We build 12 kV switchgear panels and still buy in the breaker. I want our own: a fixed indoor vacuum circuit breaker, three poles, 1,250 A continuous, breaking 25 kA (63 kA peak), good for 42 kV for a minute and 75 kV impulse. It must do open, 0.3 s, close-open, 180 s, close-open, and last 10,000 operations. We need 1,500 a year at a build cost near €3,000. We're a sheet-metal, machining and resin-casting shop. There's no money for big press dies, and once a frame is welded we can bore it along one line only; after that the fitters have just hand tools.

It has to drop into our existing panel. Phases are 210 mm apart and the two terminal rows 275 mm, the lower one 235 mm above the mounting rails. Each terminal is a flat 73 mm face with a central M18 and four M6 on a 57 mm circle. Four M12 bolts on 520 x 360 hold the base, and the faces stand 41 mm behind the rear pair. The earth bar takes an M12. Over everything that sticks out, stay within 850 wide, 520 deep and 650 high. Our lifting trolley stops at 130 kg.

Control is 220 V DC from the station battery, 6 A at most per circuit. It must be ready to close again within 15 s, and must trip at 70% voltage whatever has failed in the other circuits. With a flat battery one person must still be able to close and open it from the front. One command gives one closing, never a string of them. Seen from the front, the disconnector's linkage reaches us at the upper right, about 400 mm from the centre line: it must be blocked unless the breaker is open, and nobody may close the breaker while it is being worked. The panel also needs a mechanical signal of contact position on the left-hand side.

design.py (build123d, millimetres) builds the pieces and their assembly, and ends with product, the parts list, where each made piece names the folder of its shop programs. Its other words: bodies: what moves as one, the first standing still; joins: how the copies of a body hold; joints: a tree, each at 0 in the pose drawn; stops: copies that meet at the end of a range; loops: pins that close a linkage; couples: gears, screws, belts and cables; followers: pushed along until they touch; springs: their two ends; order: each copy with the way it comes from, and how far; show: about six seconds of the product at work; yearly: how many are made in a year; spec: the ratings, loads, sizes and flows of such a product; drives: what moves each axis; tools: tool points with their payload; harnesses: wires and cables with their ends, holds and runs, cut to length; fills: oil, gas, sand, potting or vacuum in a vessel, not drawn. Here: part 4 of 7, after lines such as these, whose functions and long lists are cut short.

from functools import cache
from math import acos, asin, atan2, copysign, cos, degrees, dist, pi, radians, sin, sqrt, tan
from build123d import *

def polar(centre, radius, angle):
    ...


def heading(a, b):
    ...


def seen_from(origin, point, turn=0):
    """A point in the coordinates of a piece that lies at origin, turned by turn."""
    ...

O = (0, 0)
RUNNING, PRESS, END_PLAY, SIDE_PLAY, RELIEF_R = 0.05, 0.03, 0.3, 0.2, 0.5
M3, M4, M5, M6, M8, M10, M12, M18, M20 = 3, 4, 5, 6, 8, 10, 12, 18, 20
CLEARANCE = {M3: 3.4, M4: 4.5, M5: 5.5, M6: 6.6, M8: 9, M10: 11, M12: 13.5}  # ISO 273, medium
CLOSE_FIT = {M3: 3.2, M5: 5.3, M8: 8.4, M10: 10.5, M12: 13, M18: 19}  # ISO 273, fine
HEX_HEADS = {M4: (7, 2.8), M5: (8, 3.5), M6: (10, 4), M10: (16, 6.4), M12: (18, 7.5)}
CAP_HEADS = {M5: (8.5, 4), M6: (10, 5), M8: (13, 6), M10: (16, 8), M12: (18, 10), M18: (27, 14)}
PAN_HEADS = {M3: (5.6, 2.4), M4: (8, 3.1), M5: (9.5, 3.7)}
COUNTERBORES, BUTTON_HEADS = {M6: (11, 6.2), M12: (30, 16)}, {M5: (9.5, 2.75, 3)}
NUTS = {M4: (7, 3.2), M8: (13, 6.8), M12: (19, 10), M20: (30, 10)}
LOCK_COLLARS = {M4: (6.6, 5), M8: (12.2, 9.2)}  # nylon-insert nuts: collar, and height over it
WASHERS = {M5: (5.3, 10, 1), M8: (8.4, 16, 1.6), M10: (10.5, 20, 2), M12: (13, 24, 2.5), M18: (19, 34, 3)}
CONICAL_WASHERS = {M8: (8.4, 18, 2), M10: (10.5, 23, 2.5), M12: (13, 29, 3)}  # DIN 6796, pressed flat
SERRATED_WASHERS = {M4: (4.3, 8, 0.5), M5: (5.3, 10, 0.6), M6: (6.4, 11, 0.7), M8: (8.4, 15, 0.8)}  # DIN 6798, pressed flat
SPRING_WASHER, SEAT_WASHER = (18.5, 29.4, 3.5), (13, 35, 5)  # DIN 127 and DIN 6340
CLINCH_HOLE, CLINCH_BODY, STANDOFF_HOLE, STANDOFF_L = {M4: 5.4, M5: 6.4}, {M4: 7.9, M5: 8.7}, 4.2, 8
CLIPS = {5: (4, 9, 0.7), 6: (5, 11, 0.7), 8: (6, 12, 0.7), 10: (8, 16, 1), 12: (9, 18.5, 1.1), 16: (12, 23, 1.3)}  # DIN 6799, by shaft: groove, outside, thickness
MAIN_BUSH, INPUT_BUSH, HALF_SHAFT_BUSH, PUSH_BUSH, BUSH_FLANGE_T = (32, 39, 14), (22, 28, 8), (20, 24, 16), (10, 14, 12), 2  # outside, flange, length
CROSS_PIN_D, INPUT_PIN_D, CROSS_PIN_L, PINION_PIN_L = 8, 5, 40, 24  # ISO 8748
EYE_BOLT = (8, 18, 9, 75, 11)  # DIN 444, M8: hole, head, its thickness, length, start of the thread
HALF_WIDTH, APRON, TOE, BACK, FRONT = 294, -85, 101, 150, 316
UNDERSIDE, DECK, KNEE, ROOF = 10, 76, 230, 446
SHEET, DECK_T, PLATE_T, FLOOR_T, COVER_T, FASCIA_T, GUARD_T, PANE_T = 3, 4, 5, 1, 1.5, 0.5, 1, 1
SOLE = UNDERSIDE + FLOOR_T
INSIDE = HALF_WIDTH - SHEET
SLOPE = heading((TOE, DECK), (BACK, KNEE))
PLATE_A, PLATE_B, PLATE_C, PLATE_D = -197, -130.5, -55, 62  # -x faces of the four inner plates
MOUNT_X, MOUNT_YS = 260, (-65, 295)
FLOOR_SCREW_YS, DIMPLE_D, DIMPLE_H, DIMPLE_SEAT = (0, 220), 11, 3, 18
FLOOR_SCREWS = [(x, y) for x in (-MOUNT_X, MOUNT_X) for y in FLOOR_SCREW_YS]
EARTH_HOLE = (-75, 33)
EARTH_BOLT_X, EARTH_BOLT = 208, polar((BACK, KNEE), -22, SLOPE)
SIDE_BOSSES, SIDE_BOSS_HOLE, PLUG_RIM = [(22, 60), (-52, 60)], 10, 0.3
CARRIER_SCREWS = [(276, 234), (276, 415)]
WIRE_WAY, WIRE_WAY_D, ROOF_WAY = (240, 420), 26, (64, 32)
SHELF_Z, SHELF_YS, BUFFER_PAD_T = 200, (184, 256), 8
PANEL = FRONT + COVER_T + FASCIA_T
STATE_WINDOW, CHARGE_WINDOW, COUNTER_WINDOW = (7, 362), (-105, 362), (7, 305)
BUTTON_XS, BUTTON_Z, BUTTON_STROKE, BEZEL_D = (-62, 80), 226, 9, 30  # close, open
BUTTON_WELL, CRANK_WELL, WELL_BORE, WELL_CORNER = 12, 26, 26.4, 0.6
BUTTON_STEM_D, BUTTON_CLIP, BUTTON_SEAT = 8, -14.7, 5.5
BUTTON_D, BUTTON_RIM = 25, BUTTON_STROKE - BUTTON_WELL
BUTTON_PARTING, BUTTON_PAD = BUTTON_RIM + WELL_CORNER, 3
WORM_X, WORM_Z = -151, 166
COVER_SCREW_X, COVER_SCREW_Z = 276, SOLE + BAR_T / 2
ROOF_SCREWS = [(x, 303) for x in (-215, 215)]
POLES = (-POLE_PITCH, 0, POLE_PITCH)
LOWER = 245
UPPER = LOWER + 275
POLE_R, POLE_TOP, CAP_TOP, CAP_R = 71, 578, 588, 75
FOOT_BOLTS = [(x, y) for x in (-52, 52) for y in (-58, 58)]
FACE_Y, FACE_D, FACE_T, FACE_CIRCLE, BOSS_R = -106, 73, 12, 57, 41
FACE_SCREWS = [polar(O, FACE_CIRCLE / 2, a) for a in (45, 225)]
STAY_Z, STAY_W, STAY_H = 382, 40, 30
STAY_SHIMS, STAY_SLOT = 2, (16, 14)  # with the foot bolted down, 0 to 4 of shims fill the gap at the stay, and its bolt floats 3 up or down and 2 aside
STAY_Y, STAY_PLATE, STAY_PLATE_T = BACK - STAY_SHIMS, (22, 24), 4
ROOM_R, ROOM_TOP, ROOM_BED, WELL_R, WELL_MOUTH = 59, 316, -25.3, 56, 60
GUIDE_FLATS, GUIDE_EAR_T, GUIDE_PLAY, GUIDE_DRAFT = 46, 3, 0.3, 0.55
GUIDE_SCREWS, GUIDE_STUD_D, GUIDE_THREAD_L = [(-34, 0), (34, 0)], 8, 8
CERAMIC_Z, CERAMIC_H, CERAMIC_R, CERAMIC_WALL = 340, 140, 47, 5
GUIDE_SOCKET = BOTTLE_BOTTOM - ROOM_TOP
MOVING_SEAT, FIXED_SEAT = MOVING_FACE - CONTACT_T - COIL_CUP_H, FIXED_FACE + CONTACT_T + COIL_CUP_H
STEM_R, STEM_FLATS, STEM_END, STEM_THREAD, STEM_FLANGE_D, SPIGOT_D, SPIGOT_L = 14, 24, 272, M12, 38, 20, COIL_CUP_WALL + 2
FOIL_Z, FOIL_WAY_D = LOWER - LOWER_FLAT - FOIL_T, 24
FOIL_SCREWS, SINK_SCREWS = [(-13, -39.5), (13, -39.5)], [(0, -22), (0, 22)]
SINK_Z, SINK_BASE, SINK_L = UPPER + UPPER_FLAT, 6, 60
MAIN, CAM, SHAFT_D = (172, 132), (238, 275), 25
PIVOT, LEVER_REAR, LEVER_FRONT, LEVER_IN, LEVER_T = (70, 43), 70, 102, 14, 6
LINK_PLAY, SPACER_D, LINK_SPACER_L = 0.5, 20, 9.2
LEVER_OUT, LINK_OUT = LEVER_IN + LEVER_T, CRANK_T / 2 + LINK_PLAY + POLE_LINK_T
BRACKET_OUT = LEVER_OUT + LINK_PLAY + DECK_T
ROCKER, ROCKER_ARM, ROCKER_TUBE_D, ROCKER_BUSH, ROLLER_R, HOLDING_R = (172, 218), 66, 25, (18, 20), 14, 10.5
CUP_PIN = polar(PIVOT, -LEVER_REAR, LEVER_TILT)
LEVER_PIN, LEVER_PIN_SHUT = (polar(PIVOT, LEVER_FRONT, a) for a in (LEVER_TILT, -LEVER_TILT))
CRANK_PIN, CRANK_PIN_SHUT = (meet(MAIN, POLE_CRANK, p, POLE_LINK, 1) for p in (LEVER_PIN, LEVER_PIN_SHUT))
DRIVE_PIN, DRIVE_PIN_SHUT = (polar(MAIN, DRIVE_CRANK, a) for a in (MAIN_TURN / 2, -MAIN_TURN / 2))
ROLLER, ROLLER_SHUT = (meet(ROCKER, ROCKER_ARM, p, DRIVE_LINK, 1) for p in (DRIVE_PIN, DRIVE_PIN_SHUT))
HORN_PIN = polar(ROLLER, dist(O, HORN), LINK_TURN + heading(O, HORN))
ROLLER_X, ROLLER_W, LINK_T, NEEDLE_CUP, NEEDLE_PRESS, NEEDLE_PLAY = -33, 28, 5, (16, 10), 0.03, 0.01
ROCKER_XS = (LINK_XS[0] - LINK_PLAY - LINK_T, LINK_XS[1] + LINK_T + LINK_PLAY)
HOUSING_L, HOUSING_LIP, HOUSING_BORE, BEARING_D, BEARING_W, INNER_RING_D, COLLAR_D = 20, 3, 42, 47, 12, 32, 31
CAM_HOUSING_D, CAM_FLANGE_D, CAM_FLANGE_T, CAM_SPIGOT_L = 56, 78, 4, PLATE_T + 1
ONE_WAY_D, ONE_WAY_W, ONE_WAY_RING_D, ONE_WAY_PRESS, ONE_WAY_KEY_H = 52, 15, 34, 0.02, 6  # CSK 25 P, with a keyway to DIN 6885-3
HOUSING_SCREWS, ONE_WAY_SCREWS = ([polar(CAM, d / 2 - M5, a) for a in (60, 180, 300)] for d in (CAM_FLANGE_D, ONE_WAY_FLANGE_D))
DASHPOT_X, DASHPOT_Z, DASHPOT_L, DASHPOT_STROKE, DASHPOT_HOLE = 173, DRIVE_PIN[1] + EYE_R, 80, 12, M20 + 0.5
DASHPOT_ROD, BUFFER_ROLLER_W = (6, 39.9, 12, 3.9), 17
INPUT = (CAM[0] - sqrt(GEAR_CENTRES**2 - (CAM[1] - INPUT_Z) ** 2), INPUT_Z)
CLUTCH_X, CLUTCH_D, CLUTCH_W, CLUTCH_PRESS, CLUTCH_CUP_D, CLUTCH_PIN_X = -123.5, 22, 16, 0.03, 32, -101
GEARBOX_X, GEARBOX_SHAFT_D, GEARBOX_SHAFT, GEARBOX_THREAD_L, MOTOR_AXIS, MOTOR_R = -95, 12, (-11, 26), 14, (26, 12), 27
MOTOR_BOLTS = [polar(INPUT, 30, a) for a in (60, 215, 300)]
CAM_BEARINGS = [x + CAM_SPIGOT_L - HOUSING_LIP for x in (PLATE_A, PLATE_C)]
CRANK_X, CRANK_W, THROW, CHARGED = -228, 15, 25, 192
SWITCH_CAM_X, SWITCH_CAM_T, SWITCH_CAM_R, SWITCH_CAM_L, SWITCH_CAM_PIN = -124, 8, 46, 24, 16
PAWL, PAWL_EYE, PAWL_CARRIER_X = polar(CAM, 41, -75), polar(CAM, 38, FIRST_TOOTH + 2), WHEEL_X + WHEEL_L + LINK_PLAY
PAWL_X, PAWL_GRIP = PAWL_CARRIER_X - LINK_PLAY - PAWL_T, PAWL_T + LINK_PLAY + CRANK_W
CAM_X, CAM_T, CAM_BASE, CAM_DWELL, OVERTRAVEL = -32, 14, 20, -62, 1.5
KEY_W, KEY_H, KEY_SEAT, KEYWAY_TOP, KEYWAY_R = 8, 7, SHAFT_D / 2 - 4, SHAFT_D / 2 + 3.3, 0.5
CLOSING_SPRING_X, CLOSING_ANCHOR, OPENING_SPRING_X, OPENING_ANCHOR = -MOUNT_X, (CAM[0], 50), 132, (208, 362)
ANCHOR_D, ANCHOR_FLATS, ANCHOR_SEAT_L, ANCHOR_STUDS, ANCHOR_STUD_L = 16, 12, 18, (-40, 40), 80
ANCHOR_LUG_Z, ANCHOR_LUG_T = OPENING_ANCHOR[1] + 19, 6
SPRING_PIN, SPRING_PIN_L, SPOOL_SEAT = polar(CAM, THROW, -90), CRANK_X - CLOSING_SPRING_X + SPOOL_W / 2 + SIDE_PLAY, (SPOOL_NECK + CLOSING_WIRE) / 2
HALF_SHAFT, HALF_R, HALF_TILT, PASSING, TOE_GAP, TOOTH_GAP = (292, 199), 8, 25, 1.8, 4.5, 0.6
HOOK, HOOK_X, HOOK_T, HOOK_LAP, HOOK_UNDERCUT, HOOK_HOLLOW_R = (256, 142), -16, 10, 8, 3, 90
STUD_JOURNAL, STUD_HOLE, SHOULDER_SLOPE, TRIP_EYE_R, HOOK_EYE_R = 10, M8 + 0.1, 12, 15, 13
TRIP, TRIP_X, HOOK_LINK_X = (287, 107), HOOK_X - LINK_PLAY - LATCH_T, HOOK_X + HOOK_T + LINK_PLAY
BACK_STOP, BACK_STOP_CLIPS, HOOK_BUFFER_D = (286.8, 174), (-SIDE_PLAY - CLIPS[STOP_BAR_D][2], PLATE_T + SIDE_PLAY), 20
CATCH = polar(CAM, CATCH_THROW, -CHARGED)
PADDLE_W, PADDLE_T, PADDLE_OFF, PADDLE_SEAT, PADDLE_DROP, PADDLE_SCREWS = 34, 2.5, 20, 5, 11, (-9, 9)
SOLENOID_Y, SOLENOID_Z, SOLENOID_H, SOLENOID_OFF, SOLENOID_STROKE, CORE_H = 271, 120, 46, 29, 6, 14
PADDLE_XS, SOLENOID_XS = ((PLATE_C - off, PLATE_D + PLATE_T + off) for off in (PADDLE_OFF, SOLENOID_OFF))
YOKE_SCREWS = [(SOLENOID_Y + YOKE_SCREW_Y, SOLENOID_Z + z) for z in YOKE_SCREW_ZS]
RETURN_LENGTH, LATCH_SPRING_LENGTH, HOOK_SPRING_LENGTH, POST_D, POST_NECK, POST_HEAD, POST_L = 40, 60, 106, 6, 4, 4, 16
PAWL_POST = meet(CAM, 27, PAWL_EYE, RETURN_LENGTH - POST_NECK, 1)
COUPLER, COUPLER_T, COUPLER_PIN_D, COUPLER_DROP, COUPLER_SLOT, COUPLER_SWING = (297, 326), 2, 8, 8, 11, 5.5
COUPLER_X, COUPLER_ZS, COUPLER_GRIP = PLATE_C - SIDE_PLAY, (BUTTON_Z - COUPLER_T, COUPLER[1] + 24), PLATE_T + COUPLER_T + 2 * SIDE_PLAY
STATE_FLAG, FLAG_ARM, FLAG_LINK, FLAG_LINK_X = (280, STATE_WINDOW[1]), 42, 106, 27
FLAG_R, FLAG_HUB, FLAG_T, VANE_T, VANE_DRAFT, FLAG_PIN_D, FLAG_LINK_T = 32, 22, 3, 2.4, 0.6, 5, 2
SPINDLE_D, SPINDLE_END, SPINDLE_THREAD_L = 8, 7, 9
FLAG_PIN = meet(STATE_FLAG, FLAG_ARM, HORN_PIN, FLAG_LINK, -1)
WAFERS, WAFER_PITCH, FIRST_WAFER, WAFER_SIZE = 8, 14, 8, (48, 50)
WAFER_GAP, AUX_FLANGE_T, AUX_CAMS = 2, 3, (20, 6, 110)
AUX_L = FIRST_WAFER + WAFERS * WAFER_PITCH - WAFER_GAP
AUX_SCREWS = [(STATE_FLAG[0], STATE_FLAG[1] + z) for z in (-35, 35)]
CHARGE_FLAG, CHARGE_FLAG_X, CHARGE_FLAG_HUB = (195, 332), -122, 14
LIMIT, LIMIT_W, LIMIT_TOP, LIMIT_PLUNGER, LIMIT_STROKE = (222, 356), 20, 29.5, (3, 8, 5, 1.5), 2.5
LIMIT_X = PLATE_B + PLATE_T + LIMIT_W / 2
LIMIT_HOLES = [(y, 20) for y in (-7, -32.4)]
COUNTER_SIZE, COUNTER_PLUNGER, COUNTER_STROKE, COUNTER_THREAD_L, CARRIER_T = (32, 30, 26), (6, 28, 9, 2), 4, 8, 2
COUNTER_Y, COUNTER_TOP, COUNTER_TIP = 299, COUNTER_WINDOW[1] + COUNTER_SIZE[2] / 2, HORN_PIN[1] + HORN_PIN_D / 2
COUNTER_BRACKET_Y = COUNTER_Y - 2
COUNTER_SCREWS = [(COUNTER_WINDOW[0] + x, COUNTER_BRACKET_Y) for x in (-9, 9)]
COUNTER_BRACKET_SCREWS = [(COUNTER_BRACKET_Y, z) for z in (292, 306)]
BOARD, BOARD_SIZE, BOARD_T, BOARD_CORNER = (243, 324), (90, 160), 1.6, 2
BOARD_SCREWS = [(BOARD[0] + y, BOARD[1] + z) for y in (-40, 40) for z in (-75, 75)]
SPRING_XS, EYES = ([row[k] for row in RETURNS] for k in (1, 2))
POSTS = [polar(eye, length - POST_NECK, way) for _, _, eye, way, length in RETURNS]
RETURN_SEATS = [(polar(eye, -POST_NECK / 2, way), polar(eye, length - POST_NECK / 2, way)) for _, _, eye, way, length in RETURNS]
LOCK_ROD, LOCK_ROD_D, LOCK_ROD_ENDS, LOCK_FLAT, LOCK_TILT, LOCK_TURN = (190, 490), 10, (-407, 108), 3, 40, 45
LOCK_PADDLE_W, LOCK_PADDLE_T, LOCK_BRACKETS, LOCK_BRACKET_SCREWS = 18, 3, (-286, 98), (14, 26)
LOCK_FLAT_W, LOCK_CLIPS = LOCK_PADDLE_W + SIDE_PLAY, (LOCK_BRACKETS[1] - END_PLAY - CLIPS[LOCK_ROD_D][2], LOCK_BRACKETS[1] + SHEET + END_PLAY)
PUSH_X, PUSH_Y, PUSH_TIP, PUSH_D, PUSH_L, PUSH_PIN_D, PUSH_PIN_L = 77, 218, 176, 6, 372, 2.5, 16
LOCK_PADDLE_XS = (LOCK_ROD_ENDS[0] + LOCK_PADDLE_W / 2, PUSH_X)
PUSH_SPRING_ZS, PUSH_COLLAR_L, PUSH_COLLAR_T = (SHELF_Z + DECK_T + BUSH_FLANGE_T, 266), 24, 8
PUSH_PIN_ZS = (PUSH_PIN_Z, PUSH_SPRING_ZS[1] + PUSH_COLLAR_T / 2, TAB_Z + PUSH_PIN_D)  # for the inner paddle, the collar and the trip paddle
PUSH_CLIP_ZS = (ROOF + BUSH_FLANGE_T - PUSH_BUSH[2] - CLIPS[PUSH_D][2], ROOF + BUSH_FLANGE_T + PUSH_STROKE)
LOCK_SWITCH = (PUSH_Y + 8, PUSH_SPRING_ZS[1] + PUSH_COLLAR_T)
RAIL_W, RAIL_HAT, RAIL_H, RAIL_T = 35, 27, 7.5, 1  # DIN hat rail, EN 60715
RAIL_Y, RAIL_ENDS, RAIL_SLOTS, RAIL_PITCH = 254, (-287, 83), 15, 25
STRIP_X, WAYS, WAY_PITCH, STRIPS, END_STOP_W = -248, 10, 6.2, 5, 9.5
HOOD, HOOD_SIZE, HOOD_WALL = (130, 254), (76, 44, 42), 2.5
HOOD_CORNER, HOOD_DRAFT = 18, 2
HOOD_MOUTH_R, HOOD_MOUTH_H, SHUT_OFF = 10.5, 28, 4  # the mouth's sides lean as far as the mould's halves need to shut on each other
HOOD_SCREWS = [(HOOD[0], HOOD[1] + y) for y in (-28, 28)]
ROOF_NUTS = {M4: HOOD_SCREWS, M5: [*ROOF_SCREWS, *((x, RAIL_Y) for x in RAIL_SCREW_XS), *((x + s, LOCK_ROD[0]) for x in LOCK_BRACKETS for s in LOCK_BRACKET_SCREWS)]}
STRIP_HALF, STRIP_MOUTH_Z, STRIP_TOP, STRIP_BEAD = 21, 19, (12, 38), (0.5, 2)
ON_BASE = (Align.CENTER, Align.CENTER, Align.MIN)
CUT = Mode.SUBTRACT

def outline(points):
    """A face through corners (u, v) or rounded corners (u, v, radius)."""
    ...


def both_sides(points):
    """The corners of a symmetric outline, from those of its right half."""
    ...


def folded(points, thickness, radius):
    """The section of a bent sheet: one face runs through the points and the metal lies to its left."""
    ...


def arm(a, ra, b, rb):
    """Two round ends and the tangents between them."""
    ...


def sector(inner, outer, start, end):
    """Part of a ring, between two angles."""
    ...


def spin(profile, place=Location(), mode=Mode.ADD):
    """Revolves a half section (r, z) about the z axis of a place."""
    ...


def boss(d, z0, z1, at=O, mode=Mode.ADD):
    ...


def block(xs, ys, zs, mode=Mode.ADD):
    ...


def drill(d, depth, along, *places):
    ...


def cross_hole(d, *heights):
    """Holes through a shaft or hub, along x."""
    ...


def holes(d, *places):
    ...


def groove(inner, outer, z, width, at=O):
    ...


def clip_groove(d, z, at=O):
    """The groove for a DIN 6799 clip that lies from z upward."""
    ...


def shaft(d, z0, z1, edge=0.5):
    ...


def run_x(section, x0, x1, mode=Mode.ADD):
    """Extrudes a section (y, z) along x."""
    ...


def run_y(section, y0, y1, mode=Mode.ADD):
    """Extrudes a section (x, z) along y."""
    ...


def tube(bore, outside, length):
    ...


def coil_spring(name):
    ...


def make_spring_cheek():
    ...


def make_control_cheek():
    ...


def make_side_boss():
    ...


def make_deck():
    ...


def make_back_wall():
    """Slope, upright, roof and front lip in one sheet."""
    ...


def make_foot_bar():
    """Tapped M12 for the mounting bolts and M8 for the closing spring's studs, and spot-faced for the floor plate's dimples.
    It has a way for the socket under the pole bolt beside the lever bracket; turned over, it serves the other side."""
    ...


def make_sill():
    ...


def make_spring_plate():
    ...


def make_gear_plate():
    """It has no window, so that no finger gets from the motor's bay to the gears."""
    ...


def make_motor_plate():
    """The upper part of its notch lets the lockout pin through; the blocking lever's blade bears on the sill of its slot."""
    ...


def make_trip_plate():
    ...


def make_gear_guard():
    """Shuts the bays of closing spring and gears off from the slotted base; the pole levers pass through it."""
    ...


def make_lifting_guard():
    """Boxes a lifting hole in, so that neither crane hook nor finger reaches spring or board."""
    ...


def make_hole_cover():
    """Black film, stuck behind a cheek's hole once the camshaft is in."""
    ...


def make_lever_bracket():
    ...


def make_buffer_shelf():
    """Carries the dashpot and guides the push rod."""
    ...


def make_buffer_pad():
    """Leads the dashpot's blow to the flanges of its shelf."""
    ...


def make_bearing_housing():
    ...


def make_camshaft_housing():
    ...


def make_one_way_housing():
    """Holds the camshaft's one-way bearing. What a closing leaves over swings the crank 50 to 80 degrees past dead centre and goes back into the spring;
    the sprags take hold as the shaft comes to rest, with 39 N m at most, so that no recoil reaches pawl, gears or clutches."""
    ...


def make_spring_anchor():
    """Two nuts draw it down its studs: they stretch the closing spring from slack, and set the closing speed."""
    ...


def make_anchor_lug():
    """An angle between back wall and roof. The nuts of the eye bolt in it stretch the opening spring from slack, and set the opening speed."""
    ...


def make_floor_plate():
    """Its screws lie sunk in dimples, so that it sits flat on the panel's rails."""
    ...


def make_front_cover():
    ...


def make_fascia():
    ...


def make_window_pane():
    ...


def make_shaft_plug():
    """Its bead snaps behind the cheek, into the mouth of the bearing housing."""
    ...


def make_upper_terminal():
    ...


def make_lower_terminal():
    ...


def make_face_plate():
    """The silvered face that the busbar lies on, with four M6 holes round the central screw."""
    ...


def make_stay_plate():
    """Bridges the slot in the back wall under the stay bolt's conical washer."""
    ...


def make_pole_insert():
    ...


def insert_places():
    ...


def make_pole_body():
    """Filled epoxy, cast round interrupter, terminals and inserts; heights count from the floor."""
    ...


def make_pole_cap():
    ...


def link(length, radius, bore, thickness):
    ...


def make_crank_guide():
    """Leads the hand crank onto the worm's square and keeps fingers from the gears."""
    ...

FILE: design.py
def make_button():
    """Four pads guide it in the bezel, so that the skirt and its gate stand clear of the bore."""
    tip, rim, face, wall, r = HALF_SHAFT[0] + PADDLE_SEAT + PADDLE_T + LINK_PLAY - PANEL, BUTTON_RIM, 8, 2, BUTTON_D / 2
    (stem_tip, stem_root), (core_tip, core_root) = (3.85, 4.08), (2.15, 1.9)
    with BuildPart() as part:
        spin([(core_tip, tip), (stem_tip, tip, 1.6), (stem_root, BUTTON_SEAT, 0.4), (r - wall - 0.1, BUTTON_SEAT, 0.8), (r - wall, rim), (r, rim, WELL_CORNER), (r - 0.1, face, 2),
              (0, face), (0, BUTTON_SEAT), (core_root, BUTTON_SEAT, 0.4)])
        with BuildSketch(Plane.XY.offset(BUTTON_PARTING)):
            with PolarLocations(r, 4, start_angle=45):
                Rectangle(wall, BUTTON_PAD)
            Circle(WELL_BORE / 2 - END_PLAY, mode=Mode.INTERSECT)
        extrude(amount=BUTTON_PAD)
        clip_groove(BUTTON_STEM_D, BUTTON_CLIP)
    return part.part


def make_button_spring():
    return coil_spring("button")


# Flags, counter and board


def spindle_section(d):
    with BuildSketch() as sketch:
        Circle(d / 2)
        with Locations((0, d / 2 - 1)):
            Rectangle(d, 2, align=(Align.CENTER, Align.MIN), mode=CUT)
    return sketch.sketch


def make_state_flag():
    """A drum sector on the auxiliary switch's flatted spindle; z = 0 is the face toward its link."""
    pin, pin_l, span, vane_l, hub, (big_end, small_end), socket = seen_from(STATE_FLAG, FLAG_PIN), 5.5, (-84, 24), 35, 7, (9, 6), SPINDLE_D + 0.45
    with BuildPart() as part:
        with BuildSketch():
            add([sector(hub, FLAG_R, *span), arm(O, big_end, pin, small_end)])
        extrude(amount=-FLAG_T)
        extrude(Plane.XY.offset(-FLAG_T) * sector(FLAG_R - VANE_T, FLAG_R, *span), vane_l, dir=(0, 0, -1), taper=VANE_DRAFT)
        spin([(0, -FLAG_T), (hub, -FLAG_T), (hub - 0.2, -FLAG_HUB), (0, -FLAG_HUB)])
        boss(FLAG_PIN_D, 0, pin_l, pin)
        boss(FLAG_PIN_D - FLAG_T, -FLAG_T, FLAG_T / 2, pin, CUT)
        clip_groove(FLAG_PIN_D, FLAG_LINK_T + 2 * END_PLAY, pin)
        extrude(spindle_section(socket), FLAG_LINK_X - END_PLAY - SPINDLE_END, dir=(0, 0, -1), taper=0.55, mode=CUT)
        Hole(M4 / 2 + SIDE_PLAY)
    return part.part


def make_flag_link():
    eye = 5.5
    return link(FLAG_LINK, eye, FLAG_PIN_D + SIDE_PLAY, FLAG_LINK_T)


def make_charge_flag():
    """Its nose rides on the switch cam and its pad holds the limit switch in until the spring is charged."""
    reach, span, vane_l, hub, arm_r, nose_r, eye, ledge_w, ledge_l = 116, (8, 32), 32, 8, 4, 3, 3, 8, 7
    here = lambda p: seen_from(CHARGE_FLAG, p)
    (pad, top), nose, vane = here(LIMIT), here((CAM[0], CAM[1] + SWITCH_CAM_R + nose_r)), sector(reach - VANE_T, reach, *span)
    arm_end, nose_root, pad_root = polar(O, reach - 5, 21), (nose[0] + 1, 14), [(pad - 8, 8), (pad + 6, 12)]
    with BuildPart() as part:
        with BuildSketch():
            add([arm(O, hub, arm_end, arm_r), arm(O, hub, here(EYES[2]), arm_r), arm(nose_root, arm_r, nose, nose_r)])
            add([vane, outline([*pad_root, *((y, top, 1) for y, _ in pad_root[::-1])])])
            holes(eye, here(EYES[2]))
        extrude(amount=FLAG_T)
        extrude(Plane.XY.offset(FLAG_T) * vane, vane_l, dir=(0, 0, 1), taper=VANE_DRAFT)
        with BuildSketch(Plane.XY.offset(FLAG_T)):  # a ledge reaches out under the switch's plunger
            with Locations((pad, top - VANE_T / 2)):
                RectangleRounded(ledge_w, VANE_T, 0.5)
        extrude(amount=ledge_l, taper=VANE_DRAFT)
        spin([(0, FLAG_T), (hub - 0.4, FLAG_T), (hub - 0.55, CHARGE_FLAG_HUB), (0, CHARGE_FLAG_HUB)])
        spin([(0, 0), (STUD_JOURNAL / 2 + 0.08, 0), (STUD_JOURNAL / 2 + 0.22, CHARGE_FLAG_HUB), (0, CHARGE_FLAG_HUB)], mode=CUT)
    return part.part

def make_counter_bracket():
    """Slotted, so that the counter follows when the dashpot is set for the contact gap."""
    top, foot, half, setting = COUNTER_TOP + CARRIER_T, 284, 10, 4
    with BuildPart() as part:
        run_y(folded([(PLATE_D, foot), (PLATE_D, top), (COUNTER_WINDOW[0] - COUNTER_SIZE[0] / 2, top)], CARRIER_T, CARRIER_T), COUNTER_BRACKET_Y - half, COUNTER_BRACKET_Y + half)
        drill(CLEARANCE[M3], CARRIER_T, (0, 0, 1), *((*p, COUNTER_TOP) for p in COUNTER_SCREWS))
        with BuildSketch(Plane.YZ.offset(PLATE_D)):
            with Locations(*COUNTER_BRACKET_SCREWS):
                SlotCenterToCenter(setting, CLEARANCE[M4], rotation=90)
        extrude(amount=-CARRIER_T, mode=CUT)
    return part.part


def make_board_carrier():
    size, window = (100, 194), (60, 150)
    with BuildPart() as part:
        with BuildSketch():
            with Locations(BOARD):
                RectangleRounded(*size, 4)
                RectangleRounded(*window, 8, mode=CUT)
            holes(CLINCH_HOLE[M4], *CARRIER_SCREWS)
            holes(STANDOFF_HOLE, *BOARD_SCREWS)
        extrude(amount=CARRIER_T)
    return part.part


def make_control_board():
    """Three separate circuits, for motor, closing and trip, with their varistors, two fuses and diodes, the anti-pumping relay and plugs."""
    with BuildPart() as part:
        with BuildSketch():
            RectangleRounded(*BOARD_SIZE, BOARD_CORNER)
            holes(CLOSE_FIT[M3], *(seen_from(BOARD, p) for p in BOARD_SCREWS))
        extrude(amount=BOARD_T)
    return part.part


# On the roof


def make_interlock_rod():
    """Its flats and tapped holes face +x."""
    with BuildPart() as part:
        shaft(LOCK_ROD_D, *LOCK_ROD_ENDS)
        for z in LOCK_PADDLE_XS:
            block((LOCK_FLAT, LOCK_ROD_D), (-LOCK_ROD_D, LOCK_ROD_D), (z - LOCK_FLAT_W / 2, z + LOCK_FLAT_W / 2), CUT)
        cross_hole(M5, *LOCK_PADDLE_XS)
        for z in LOCK_CLIPS:
            clip_groove(LOCK_ROD_D, z)
    return part.part


def make_rod_bracket():
    height, above, foot, half = LOCK_ROD[1] - ROOF, 12, 33, 11
    with BuildPart() as part:
        run_y(folded([(0, height + above), (0, 0), (foot, 0)], SHEET, SHEET), -half, half)
        fillet(part.edges().filter_by(Axis.X).group_by(Axis.Z)[-1], half - 1)
        drill(LOCK_ROD_D + SIDE_PLAY, SHEET, (1, 0, 0), (0, 0, height))
        drill(CLEARANCE[M5], SHEET, (0, 0, 1), *((x, 0, 0) for x in LOCK_BRACKET_SCREWS))
    return part.part


def rod_paddle(length, slot=None):
    heel, slot_w = 7, PUSH_D + 2 * END_PLAY
    with BuildPart() as part:
        with BuildSketch():
            with Locations((0, (length - heel) / 2)):
                RectangleRounded(LOCK_PADDLE_W, length + heel, 1.5)
            holes(CLOSE_FIT[M5], O)
            if slot:
                with Locations((0, sum(slot) / 2)):
                    SlotOverall(slot[1] - slot[0], slot_w, rotation=90, mode=CUT)
        extrude(amount=LOCK_PADDLE_T)
    return part.part


def make_outer_paddle():
    return rod_paddle(length=32)


def make_inner_paddle():
    return rod_paddle(length=51, slot=(23, 45.6))


def make_push_rod():
    """It goes down only past the sector of an open breaker. While the disconnector is worked it holds the trip half-shaft turned, which bars closing, and its collar lets go of the switch in the closing circuit."""
    with BuildPart() as part:
        spin([(0, 0), (PUSH_D / 2, 0, 2.5), (PUSH_D / 2, PUSH_L, 0.5), (0, PUSH_L)])
        cross_hole(PUSH_PIN_D, *(z - PUSH_TIP for z in PUSH_PIN_ZS))
        for z in PUSH_CLIP_ZS:
            clip_groove(PUSH_D, z - PUSH_TIP)
    return part.part


def make_push_collar():
    """Pinned to the push rod: it seats the spring and holds the interlock switch in, and its side keeps the rod from turning."""
    with BuildPart() as part:
        with BuildSketch():
            RectangleRounded(PUSH_PIN_L, PUSH_COLLAR_L, 2)
            holes(PUSH_D + 0.1, O)
        extrude(amount=PUSH_COLLAR_T)
        cross_hole(PUSH_PIN_D, PUSH_COLLAR_T / 2)
    return part.part


def make_push_spring():
    """17 N as fitted, for a switch that takes 4 N."""
    return coil_spring("push")


def make_terminal_rail():
    lip, hat, top, slot_l = RAIL_W / 2, RAIL_HAT / 2, RAIL_H - RAIL_T, 15
    with BuildPart() as part:
        run_x(folded([(-lip, top), (-hat, top), (-hat, 0), (hat, 0), (hat, top), (lip, top)], RAIL_T, 0.8), *RAIL_ENDS)
        with BuildSketch():
            with Locations((sum(RAIL_ENDS) / 2, 0)):
                with GridLocations(RAIL_PITCH, 1, RAIL_SLOTS, 1):
                    SlotOverall(slot_l, CLOSE_FIT[M5])
        extrude(amount=RAIL_T, mode=CUT)
    return part.part


def hood_form(wall):
    (length, width, height), crown = HOOD_SIZE, 14
    with BuildPart() as part:
        with BuildSketch():
            RectangleRounded(length - 2 * wall, width - 2 * wall, HOOD_CORNER - wall)
        extrude(amount=height - wall, taper=HOOD_DRAFT)
        fillet(part.edges().group_by(Axis.Z)[-1], crown - wall)
    return part.part


def hood_mouth():
    """The arch that the loom leaves by."""
    spring_line = HOOD_MOUTH_H - HOOD_MOUTH_R
    with BuildPart() as part:
        run_x(arm((0, -spring_line), HOOD_MOUTH_R + 2 * spring_line * sin(radians(SHUT_OFF)), (0, spring_line), HOOD_MOUTH_R), HOOD_MOUTH_R, HOOD_SIZE[0])
    return part.part


def make_cable_hood():
    ear_l, ear_w = 12, 14
    with BuildPart() as part:
        add(hood_form(0))
        with BuildSketch():
            SlotOverall(HOOD_SIZE[1] + 2 * ear_l, ear_w, rotation=90)
            holes(CLEARANCE[M4], *(seen_from(HOOD, p) for p in HOOD_SCREWS))
        extrude(amount=HOOD_WALL)
        fillet(part.edges(Select.NEW).filter_by_position(Axis.Z, 1, HOOD_WALL + 1), HOOD_WALL / 2)
        add(hood_form(HOOD_WALL), mode=CUT)
        add(hood_mouth(), mode=CUT)
    return part.part


# Bought parts


def hexagon(flats, height):
    """A hexagon with turned-off corners, standing on z = 0."""
    with BuildPart() as part:
        with BuildSketch():
            RegularPolygon(flats / 2, 6, major_radius=False)
        extrude(amount=height)
        spin([(0, 0), (0.6 * flats, 0), (0.6 * flats, height - 0.07 * flats), (0.48 * flats, height), (0, height)], mode=Mode.INTERSECT)
    return part.part


def hex_bolt(d, length):
    with BuildPart() as part:
        add(hexagon(*HEX_HEADS[d]))
        boss(d, -length, 0)
    return part.part


def nut(d):
    with BuildPart() as part:
        add(hexagon(*NUTS[d]))
        Hole(d / 2)
    return part.part


def clinch_nut(d):
    height, shank_l = 2, 0.9
    with BuildPart() as part:
        boss(CLINCH_BODY[d], 0, height)
        boss(CLINCH_HOLE[d], -shank_l, 0)
        Hole(d / 2)
    return part.part


def lock_nut(d):
    collar, height = LOCK_COLLARS[d]
    with BuildPart() as part:
        add(hexagon(*NUTS[d]))
        spin([(0, 0), (collar / 2, 0), (collar / 2, height, d / 8), (0, height)])
        Hole(d / 2)
    return part.part


def cap_screw(d, length):
    head, key = CAP_HEADS[d]
    with BuildPart() as part:
        spin([(0, -length), (d / 2, -length), (d / 2, 0), (head / 2, 0), (head / 2, d, d / 10), (0, d)])
        with BuildSketch(Plane.XY.offset(d)):
            RegularPolygon(key / 2, 6, major_radius=False)
        extrude(amount=-0.55 * d, mode=CUT)
    return part.part


def pan_screw(d, length):
    head, height = PAN_HEADS[d]
    with BuildPart() as part:
        spin([(0, -length), (d / 2, -length), (d / 2, 0), (head / 2, 0), (head / 2, height, 0.55 * height), (0, height)])
        with Locations(Pos(0, 0, height), Pos(0, 0, height) * Rot(0, 0, 90)):
            Box(0.9 * d, 0.2 * d, height, mode=CUT)
    return part.part


def washer(d):
    return tube(*WASHERS[d])


def serrated_washer(d):
    """Locks its screw and bites through the paint, which earths what the screw holds; its teeth are left off."""
    return tube(*SERRATED_WASHERS[d])


def button_screw(d, length):
    head, height, key = BUTTON_HEADS[d]
    with BuildPart() as part:
        spin([(0, -length), (d / 2, -length), (d / 2, 0), (head / 2, 0), (head / 2, height, 0.85 * height), (0, height)])
        with BuildSketch(Plane.XY.offset(height)):
            RegularPolygon(key / 2, 6, major_radius=False)
        extrude(amount=-0.4 * d, mode=CUT)
    return part.part


def threaded_rod(d, length):
    with BuildPart() as part:
        shaft(d, -length, 0)
    return part.part


def eye_bolt():
    """z = 0 is the middle of the eye."""
    hole, head, thickness, length, _ = EYE_BOLT
    with BuildPart() as part:
        shaft(M8, 0, length)
        Cylinder(head / 2, thickness, rotation=(90, 0, 0))
        Cylinder(hole / 2, thickness, rotation=(90, 0, 0), mode=CUT)
    return part.part


def spring_washer():
    (bore, outside, t), split, slant = SPRING_WASHER, 1.5, 25
    with BuildPart() as part:
        spin([(bore / 2, 0), (outside / 2, 0, 0.8), (outside / 2, t, 0.8), (bore / 2, t)])
        with Locations(Pos(-(bore + outside) / 4, 0, t / 2) * Rot(slant, 0, 0)):
            Box(2 * t, split, 2 * t, mode=CUT)
    return part.part


def e_clip(d):
    bore, outside, thickness = CLIPS[d]
    with BuildPart() as part:
        with BuildSketch():
            Circle(outside / 2)
            holes(bore, O)
            Rectangle(outside, 0.85 * bore, align=(Align.MIN, Align.CENTER), mode=CUT)
        extrude(amount=thickness)
    return part.part


def circlip(bore, outside, thickness):
    with BuildPart() as part:
        extrude(sector(bore / 2, outside / 2, 15, 345), thickness, dir=(0, 0, 1))
    return part.part


def dowel(d, length):
    with BuildPart() as part:
        shaft(d, 0, length, d / 10)
    return part.part


def coiled_pin(d, length):
    with BuildPart() as part:
        shaft(d, 0, length, d / 20)
        Hole(0.25 * d)
    return part.part


def spring_post(length):
    """A grooved pin; z = 0 is the neck for the spring's hook."""
    neck_l = 2
    with BuildPart() as part:
        shaft(POST_D, POST_HEAD - length, POST_HEAD)
        groove(POST_NECK, POST_D + 1, -neck_l / 2, neck_l)
    return part.part


def flanged_bush(bore, outside, flange, length):
    """The flange lies above z = 0."""
    with BuildPart() as part:
        boss(flange, 0, BUSH_FLANGE_T)
        boss(outside + PRESS, BUSH_FLANGE_T - length, 0)
        Hole(bore / 2 + 0.03)
    return part.part


def parallel_key(height):
    with BuildPart() as part:
        block((KEY_SEAT, KEY_SEAT + height), (-KEY_W / 2, KEY_W / 2), (0, CAM_T))
        chamfer(part.edges().filter_by(Axis.Z), 0.3)
    return part.part


def tapped_stud():
    with BuildPart() as part:
        boss(GUIDE_STUD_D, 0, GUIDE_SOCKET)
        boss(M5, 0, GUIDE_THREAD_L, mode=CUT)
    return part.part


def slotted_shims():
    width, height, slot = 30, 35, CLEARANCE[M10]
    with BuildPart() as part:
        with BuildSketch():
            RectangleRounded(width, height, 3)
            add(arm(O, slot / 2, (0, height), slot / 2), mode=CUT)
        extrude(amount=STAY_SHIMS)
    return part.part


def one_way_inner_ring():
    with BuildPart() as part:
        add(tube(SHAFT_D, ONE_WAY_RING_D, ONE_WAY_W))
        block((0, KEY_SEAT + ONE_WAY_KEY_H + 0.1), (-KEY_W / 2, KEY_W / 2), (0, ONE_WAY_W), CUT)
    return part.part


def gearmotor_case():
    """A worm gearbox on three feet, its motor hanging down; z = 0 is the face with the output shaft."""
    feet, foot_d, (box_r, box_h), (worm_r, worm_end), (can_start, can_end), (cap_r, cap_end) = PLATE_C - GEARBOX_X, 13, (37, 32), (13, -30), (36, 132), (9, 138)
    with BuildPart() as part:
        spin([(0, 0), (box_r, 0, 3), (box_r, box_h, 3), (0, box_h)])
        spin([(0, worm_end), (worm_r, worm_end, 3), (worm_r, can_start), (MOTOR_R, can_start, 2), (MOTOR_R, can_end, 6), (cap_r, can_end), (cap_r, cap_end, 2), (0, cap_end)],
             Pos(MOTOR_AXIS[0], 0, MOTOR_AXIS[1]) * Rot(90, 0, 0))
        for place in MOTOR_BOLTS:
            boss(foot_d, box_h - 4, feet, seen_from(INPUT, place))
            boss(M6, feet - GEARBOX_THREAD_L, feet, seen_from(INPUT, place), CUT)
        boss(GEARBOX_SHAFT_D + 0.1, 0, GEARBOX_SHAFT[1] + 0.1, mode=CUT)
    return part.part


def gearmotor_shaft():
    with BuildPart() as part:
        shaft(GEARBOX_SHAFT_D, *GEARBOX_SHAFT)
        cross_hole(INPUT_PIN_D, CLUTCH_PIN_X - GEARBOX_X)
    return part.part


def plunger_room(d, length, collar, collar_t, tip, stroke, above, at=O):
    """Frees the way of a plunger whose tip lies at z = tip and goes out by its stroke."""
    boss(d + 0.1, tip - stroke, tip + length, at, CUT)
    boss(collar + 0.1, tip + length - collar_t - stroke, tip + length + above, at, CUT)


def dashpot_body():
    with BuildPart() as part:
        shaft(M20, 0, DASHPOT_L, 1)
        plunger_room(*DASHPOT_ROD, 0, DASHPOT_STROKE, above=0.1)
    return part.part


def plunger(d, length, collar, collar_t):
    """The moving part of a dashpot, switch or counter, with the collar that keeps it in."""
    with BuildPart() as part:
        boss(d, 0, length)
        boss(collar, length - collar_t, length)
    return part.part


def limit_switch():
    """A snap switch for direct current, 50 x 28 x 20; z = 0 is the tip of its pressed plunger."""
    ends, height = (-46, 4), 28
    with BuildPart() as part:
        block((-LIMIT_W / 2, LIMIT_W / 2), ends, (LIMIT_TOP - height, LIMIT_TOP))
        plunger_room(*LIMIT_PLUNGER, 0, LIMIT_STROKE, above=0.5)
        drill(CLEARANCE[M4], LIMIT_W, (1, 0, 0), *((-LIMIT_W / 2, *p) for p in LIMIT_HOLES))
    return part.part


def counter_case():
    (_, depth, height), (window_w, window_h, sunk) = COUNTER_SIZE, (26, 10, 0.5)
    with BuildPart() as part:
        Box(*COUNTER_SIZE)
        with Locations((0, depth / 2)):
            Box(window_w, 2 * sunk, window_h, mode=CUT)
        drill(M3, COUNTER_THREAD_L, (0, 0, -1), *((x - COUNTER_WINDOW[0], y - COUNTER_Y, height / 2) for x, y in COUNTER_SCREWS))
        plunger_room(*COUNTER_PLUNGER, COUNTER_TIP - COUNTER_WINDOW[1], COUNTER_STROKE, above=0.5, at=(0, HORN_PIN[0] - COUNTER_Y))
    return part.part


def auxiliary_switch():
    """Eight wafers, each with a make and a break contact."""
    flange, barrel, (cams, low, high) = (44, 82), 40, AUX_CAMS
    with BuildPart() as part:
        with BuildSketch():
            RectangleRounded(*flange, 5)
            holes(CLEARANCE[M5], *(seen_from(STATE_FLAG, p) for p in AUX_SCREWS))
        extrude(amount=AUX_FLANGE_T)
        boss(barrel, AUX_FLANGE_T, AUX_L)
        for k in range(WAFERS):
            with BuildSketch(Plane.XY.offset(FIRST_WAFER + k * WAFER_PITCH)):
                RectangleRounded(*WAFER_SIZE, 8)
            extrude(amount=WAFER_PITCH - WAFER_GAP)
        boss(SPINDLE_D + 0.1, 0, high, mode=CUT)
        boss(cams + 0.2, low - 0.1, high + 0.1, mode=CUT)
    return part.part


def auxiliary_rotor():
    end, flat_from = SPINDLE_END - PLATE_D - PLATE_T, -10
    with BuildPart() as part:
        boss(*AUX_CAMS)
        boss(SPINDLE_D, flat_from, AUX_CAMS[1])
        extrude(Plane.XY.offset(flat_from) * spindle_section(SPINDLE_D), flat_from - end, dir=(0, 0, -1))
        boss(M4, end, end + SPINDLE_THREAD_L, mode=CUT)
    return part.part


def rail_foot():
    """The room that a DIN foot leaves round the rail's lips; z = 0 is their front face."""
    claw, lip, under = 16, RAIL_W / 2 + 0.1, -RAIL_T - 0.1
    return outline(both_sides([(claw, -5), (claw, under), (lip, under), (lip, 0)]))


def terminal_strip():
    """Ten screw terminals side by side, with a bead along the top that their cover snaps over."""
    length, (top, height), (bead, bead_h), seam, mouth, (screw_y, screw_d, screw_depth) = WAYS * WAY_PITCH, STRIP_TOP, STRIP_BEAD, 0.6, (4, 16, 8), (8, 4.2, 8)
    middles = [(k + 0.5) * WAY_PITCH for k in range(WAYS)]
    side = [(STRIP_HALF, -4), (STRIP_HALF, 26), (top - bead, 29), (top - bead, height - bead_h), (top, height - bead_h), (top, height)]
    with BuildPart() as part:
        run_x(outline(both_sides([(y - seam, z - seam * (z > 0)) for y, z in side])), 0, length)
        for x in middles:
            run_x(outline(both_sides(side)), x - (WAY_PITCH - seam) / 2, x + (WAY_PITCH - seam) / 2)
        run_x(rail_foot(), 0, length, CUT)
        with Locations(*((x, y, STRIP_MOUTH_Z) for x in middles for y in (-STRIP_HALF, STRIP_HALF))):
            Box(*mouth, mode=CUT)
        drill(screw_d, screw_depth, (0, 0, -1), *((x, y, height) for x in middles for y in (-screw_y, screw_y)))
    return part.part


def strip_cover():
    (top, height), (bead, bead_h), wall, lead_in = STRIP_TOP, STRIP_BEAD, 1, 3
    catch, rim = height - bead_h, height - bead_h - lead_in
    with BuildPart() as part:
        run_x(outline(both_sides([(top + wall, rim), (top + wall, height + wall, wall)])), 0, WAYS * WAY_PITCH - SIDE_PLAY)
        run_x(outline(both_sides([(top, rim), (top - bead, catch), (top, catch), (top, height)])), 0, WAYS * WAY_PITCH, CUT)
    return part.part


def end_stop():
    half, height, screw_d, screw_depth = 22, 30, 5.5, 8
    with BuildPart() as part:
        run_x(outline(both_sides([(half, -4), (half, height - 6, 3), (half - 10, height, 3)])), 0, END_STOP_W)
        run_x(rail_foot(), 0, END_STOP_W, CUT)
        drill(screw_d, screw_depth, (0, 0, -1), (END_STOP_W / 2, 0, height))
    return part.part


def grommet(length, width, panel):
    """Lines a round or oblong wire way; the panel lies from z = 0 upward."""
    with BuildPart() as part:
        for margin, low, high, mode in ((2, -1.5, 0, Mode.ADD), (0, 0, panel, Mode.ADD), (2, panel, panel + 1.5, Mode.ADD), (-1.5, -1.5, panel + 1.5, CUT)):
            with BuildSketch(Plane.XY.offset(low)):
                SlotOverall(length + 2 * margin, width + 2 * margin)
            extrude(amount=high - low, mode=mode)
    return part.part


def tie_mount():
    base, bridge, slot = (19, 19, 1.5), (10, 8, 3.5), (5, 8, 2)
    with BuildPart() as part:
        Box(*base, align=ON_BASE)
        with Locations((0, 0, base[2])):
            Box(*bridge, align=ON_BASE)
            Box(*slot, align=ON_BASE, mode=CUT)
    return part.part


# Placing


def along_x(x, at, turn=0, way=1):
    """Lays a piece's z along x, with its own x turned from +y toward +z."""
    return Plane((x, *at), x_dir=(0, *polar(O, 1, turn)), z_dir=(way, 0, 0)).location


def along_y(x, y, z, way=1):
    return Plane((x, y, z), x_dir=(1, 0, 0), z_dir=(0, way, 0)).location


def radial(x, at, way):
    """Lays a piece's z across x, turned from +y toward +z."""
    return Pos(x, *at) * Rot(way - 90, 0, 0)


def stretched(x, start, end):
    return radial(x, start, heading(start, end))


def hanging(x, y, z):
    return Pos(x, y, z) * Rot(180, 0, 0)


def copies(piece, places):
    return [place * piece for place in places]


def per_pole(*places):
    return [Pos(x, 0, 0) * place for x in POLES for place in places]


def beyond(places, distance):
    return [place * Pos(0, 0, distance) for place in places]


if __name__ == "__main__":
    b_face, c_face, d_face = (x + PLATE_T for x in (PLATE_B, PLATE_C, PLATE_D))
    housings = [along_x(way * (INSIDE - HOUSING_L), MAIN, 0, way) for way in (-1, 1)] + [along_x(PLATE_A + CAM_SPIGOT_L, CAM, 0, -1)]
    one_way = along_x(CAM_BEARINGS[1], CAM, 0, -1)
    mounts = [hanging(x, y, UNDERSIDE) for x in (-MOUNT_X, MOUNT_X) for y in MOUNT_YS]
    faces = per_pole(*(along_y(0, FACE_Y, z, -1) for z in (LOWER, UPPER)))
    pole_bolts = per_pole(*(hanging(*p, DECK - DECK_T) for p in FOOT_BOLTS))
    stay_bolts = per_pole(along_y(0, BACK + SHEET, STAY_Z))
    guide_screws = per_pole(*(hanging(*p, ROOM_TOP - GUIDE_EAR_T) for p in GUIDE_SCREWS))
    foil_screws = per_pole(*(hanging(*p, FOIL_Z) for p in FOIL_SCREWS))
    contact_seats = per_pole(Pos(0, 0, MOVING_SEAT), hanging(0, 0, FIXED_SEAT))
    link_pins = [along_x(x - way * LEVER_OUT, at, 90, way) for at in (CUP_PIN, LEVER_PIN) for x, way in zip(POLES, (-1, 1, 1))] + [along_x(ROCKER_XS[1], DRIVE_PIN, 180, -1)]
    crank_pins = [along_x(x - way * LINK_OUT, CRANK_PIN, 180, way) for x, way in zip(POLES, (1, -1, -1))] + [along_x(TRIP_X, HOOK, 180)]
    pivots = [along_x(x - way * BRACKET_OUT, PIVOT, 90, way) for x, way in zip(POLES, (-1, 1, 1))]
    roller_pin = [along_x(ROCKER_XS[1] + LINK_T, ROLLER, 180, -1)]
    rocker_pins = [along_x(d_face, p, 180, -1) for p in (ROCKER, TRIP)]
    back_stop = [along_x(d_face, BACK_STOP, 180, -1)]
    pawl_pin = [along_x(PAWL_X, PAWL, heading(PAWL, CAM))]
    spring_pin = [along_x(CRANK_X, SPRING_PIN, 180, -1)]
    catch_stud = [along_x(SWITCH_CAM_X + SWITCH_CAM_T, CATCH, 180)]
    anchor_studs = [Pos(CLOSING_SPRING_X, CLOSING_ANCHOR[0] + y, CLOSING_ANCHOR[1]) for y in ANCHOR_STUDS]
    anchor_lug = [Pos(OPENING_SPRING_X, OPENING_ANCHOR[0], ANCHOR_LUG_Z)]
    solenoids = [Pos(x, SOLENOID_Y, SOLENOID_Z) * Rot(0, 0, turn) for x, turn in zip(SOLENOID_XS, (0, 180))]
    returns = [stretched(x, *seats) for x, seats in zip(SPRING_XS, RETURN_SEATS)]
    posts = [along_x(x, at, 0, way) for x, at, way in zip(SPRING_XS, POSTS, (-1, 1, 1, 1, -1, 1))]
    posts += [radial(SPRING_XS[6], PAWL_POST, heading(CAM, PAWL_POST)), along_x(SPRING_XS[7], POSTS[7], 0, -1)]
    coupler_pin = [along_x(c_face - COUPLER_GRIP, COUPLER, 180)]
    limits = [Pos(LIMIT_X, *LIMIT), Pos(PUSH_X, *LOCK_SWITCH) * Rot(0, 0, 180)]
    buttons = [along_y(x, PANEL, BUTTON_Z) for x in BUTTON_XS]
    rod_paddles = [Pos(x, *LOCK_ROD) * Rot(LOCK_TILT, 0, 0) * Pos(0, 0, LOCK_FLAT) for x in LOCK_PADDLE_XS]
    earth = [Plane((EARTH_BOLT_X, *EARTH_BOLT), x_dir=(1, 0, 0), z_dir=(0, *polar(O, 1, SLOPE + 90))).location]
    earth_inside = [earth[0] * hanging(0, 0, -SHEET)]
    cover_screws = [along_y(x, FRONT + COVER_T, COVER_SCREW_Z) for x in (-COVER_SCREW_X, COVER_SCREW_X)] + [Pos(*p, ROOF + COVER_T) for p in ROOF_SCREWS]
    stem_screws = per_pole(Pos(0, 0, SINK_Z - COUNTERBORES[STEM_THREAD][1]))
    ceramic_ends = per_pole(hanging(0, 0, CERAMIC_Z), Pos(0, 0, CERAMIC_Z + CERAMIC_H))
    motor_bolts = [along_x(c_face, p) for p in MOTOR_BOLTS]
    yoke_bolts = [along_x(x, p, 0, way) for x, way in ((c_face, 1), (PLATE_D, -1)) for p in YOKE_SCREWS]

    assembly = Compound(children=[
        along_x(-HALF_WIDTH, O) * make_spring_cheek(),  # Spring cheek-1
        along_x(INSIDE, O) * make_control_cheek(),  # Control cheek-1
        *copies(make_side_boss(), [along_x(way * HALF_WIDTH, p, 0, way) for way in (-1, 1) for p in SIDE_BOSSES]),  # Side boss
        Location() * make_deck(),  # Deck-1
        Location() * make_back_wall(),  # Back wall-1
        *copies(clinch_nut(M5), [hanging(*p, ROOF - SHEET) for p in ROOF_NUTS[M5]]),  # Roof nut
        *copies(clinch_nut(M4), [hanging(*p, ROOF - SHEET) for p in ROOF_NUTS[M4]]),  # Hood nut
        *copies(make_foot_bar(), [Pos(side * MOUNT_X, 0, COVER_SCREW_Z) * Rot(0, 90 - 90 * side, 0) for side in (-1, 1)]),  # Foot bar
        Location() * make_sill(),  # Sill-1
        along_x(PLATE_A, O) * make_spring_plate(),  # Spring plate-1
        along_x(PLATE_B, O) * make_gear_plate(),  # Gear plate-1
        along_x(PLATE_C, O) * make_motor_plate(),  # Motor plate-1
        along_x(PLATE_D, O) * make_trip_plate(),  # Trip plate-1
        *copies(make_lever_bracket(), per_pole(Pos(0, *PIVOT))),  # Lever bracket
        Pos(0, 0, SHELF_Z) * make_buffer_shelf(),  # Buffer shelf-1
        Pos(DASHPOT_X, DRIVE_PIN[0], SHELF_Z + DECK_T) * make_buffer_pad(),  # Buffer pad-1
        Location() * make_gear_guard(),  # Gear guard-1

        *copies(make_lifting_guard(), [Pos(x, 0, 0) for x in (-INSIDE, -PLATE_A)]),  # Lifting guard
        *copies(make_hole_cover(), [along_x(way * INSIDE, CAM, 0, -way) for way in (-1, 1)]),  # Hole cover
        *copies(make_bearing_housing(), housings[:2]),  # Bearing housing
        housings[2] * make_camshaft_housing(),  # Camshaft housing-1
        one_way * Pos(0, 0, -HOUSING_LIP) * make_one_way_housing(),  # One-way housing-1
        *copies(cap_screw(M5, 10), [along_x(x - CAM_FLANGE_T, p, 0, -1) for x, places in ((PLATE_A, HOUSING_SCREWS), (PLATE_C, ONE_WAY_SCREWS)) for p in places]),  # Housing screw
        along_y(CLOSING_SPRING_X, *CLOSING_ANCHOR) * Rot(0, 0, 90) * make_spring_anchor(),  # Spring anchor-1
        *copies(threaded_rod(M8, ANCHOR_STUD_L), beyond(anchor_studs, SOLE + 1 + ANCHOR_STUD_L - CLOSING_ANCHOR[1])),  # Anchor stud
        Pos(OPENING_SPRING_X, 0, ANCHOR_LUG_Z) * make_anchor_lug(),  # Anchor lug-1
        Pos(OPENING_SPRING_X, *OPENING_ANCHOR) * Rot(0, 0, 90) * eye_bolt(),  # Eye bolt-1
        *copies(lock_nut(M8), beyond(anchor_studs, ANCHOR_FLATS / 2) + beyond(anchor_lug, ANCHOR_LUG_T)),  # Tension nut
        *copies(nut(M8), [place * hanging(0, 0, 0) for place in beyond(anchor_studs, -ANCHOR_FLATS / 2) + anchor_lug]),  # Counter nut
        Pos(0, 0, UNDERSIDE) * make_floor_plate(),  # Floor plate-1
        *copies(button_screw(M5, 8), [hanging(*p, UNDERSIDE + DIMPLE_H) for p in FLOOR_SCREWS]),  # Floor screw
        *copies(washer(M12), mounts),  # Mounting washer
        *copies(hex_bolt(M12, 20), beyond(mounts, WASHERS[M12][2])),  # Mounting bolt
        *copies(washer(M8), earth),  # Earth washer
        *copies(serrated_washer(M8), earth_inside),  # Earth lock washer
        *copies(cap_screw(M8, 20), beyond(earth, WASHERS[M8][2])),  # Earth bolt
        *copies(nut(M8), beyond(earth_inside, SERRATED_WASHERS[M8][2])),  # Earth nut
        along_y(EARTH_HOLE[0], APRON + DECK_T, EARTH_HOLE[1]) * nut(M12),  # Earth weld nut-1
        *copies(grommet(WIRE_WAY_D, WIRE_WAY_D, PLATE_T), [along_x(x, WIRE_WAY) for x in (PLATE_C, PLATE_D)]),  # Plate grommet
        Pos(*HOOD, ROOF - SHEET) * grommet(*ROOF_WAY, SHEET),  # Roof grommet-1
        Location() * make_front_cover(),  # Front cover-1
        along_y(0, PANEL, 0, -1) * make_fascia(),  # Fascia-1
        *copies(make_window_pane(), [along_y(x, FRONT, z, -1) for x, z in (STATE_WINDOW, CHARGE_WINDOW, COUNTER_WINDOW)]),  # Window pane
        along_y(WORM_X, PANEL, WORM_Z) * make_crank_guide(),  # Crank guide-1
        *copies(serrated_washer(M5), cover_screws),  # Cover washer
        *copies(pan_screw(M5, 10), beyond(cover_screws, SERRATED_WASHERS[M5][2])),  # Cover screw
        along_x(-HALF_WIDTH, MAIN, 0, -1) * make_shaft_plug(),  # Shaft plug-1

        *copies(make_pole_body(), per_pole(Location())),  # Pole body
        *copies(make_pole_cap(), per_pole(Pos(0, 0, POLE_TOP))),  # Pole cap
        *copies(make_pole_insert(), per_pole(*insert_places())),  # Pole insert
        *copies(slotted_shims(), per_pole(along_y(0, STAY_Y, STAY_Z))),  # Stay shims
        *copies(tube(*CONICAL_WASHERS[M10]), pole_bolts),  # Pole washer
        *copies(hex_bolt(M10, 25), beyond(pole_bolts, CONICAL_WASHERS[M10][2])),  # Pole bolt
        *copies(make_stay_plate(), stay_bolts),  # Stay plate
        *copies(tube(*CONICAL_WASHERS[M10]), beyond(stay_bolts, STAY_PLATE_T)),  # Stay washer
        *copies(hex_bolt(M10, 30), beyond(stay_bolts, STAY_PLATE_T + CONICAL_WASHERS[M10][2])),  # Stay bolt
        *copies(make_upper_terminal(), per_pole(Pos(0, 0, UPPER))),  # Upper terminal
        *copies(make_lower_terminal(), per_pole(Pos(0, 0, LOWER))),  # Lower terminal
        *copies(make_face_plate(), beyond(faces, -FACE_T)),  # Face plate
        *copies(cap_screw(M6, 16), [face * Pos(*p, -COUNTERBORES[M6][1]) for face in faces for p in FACE_SCREWS]),  # Face screw
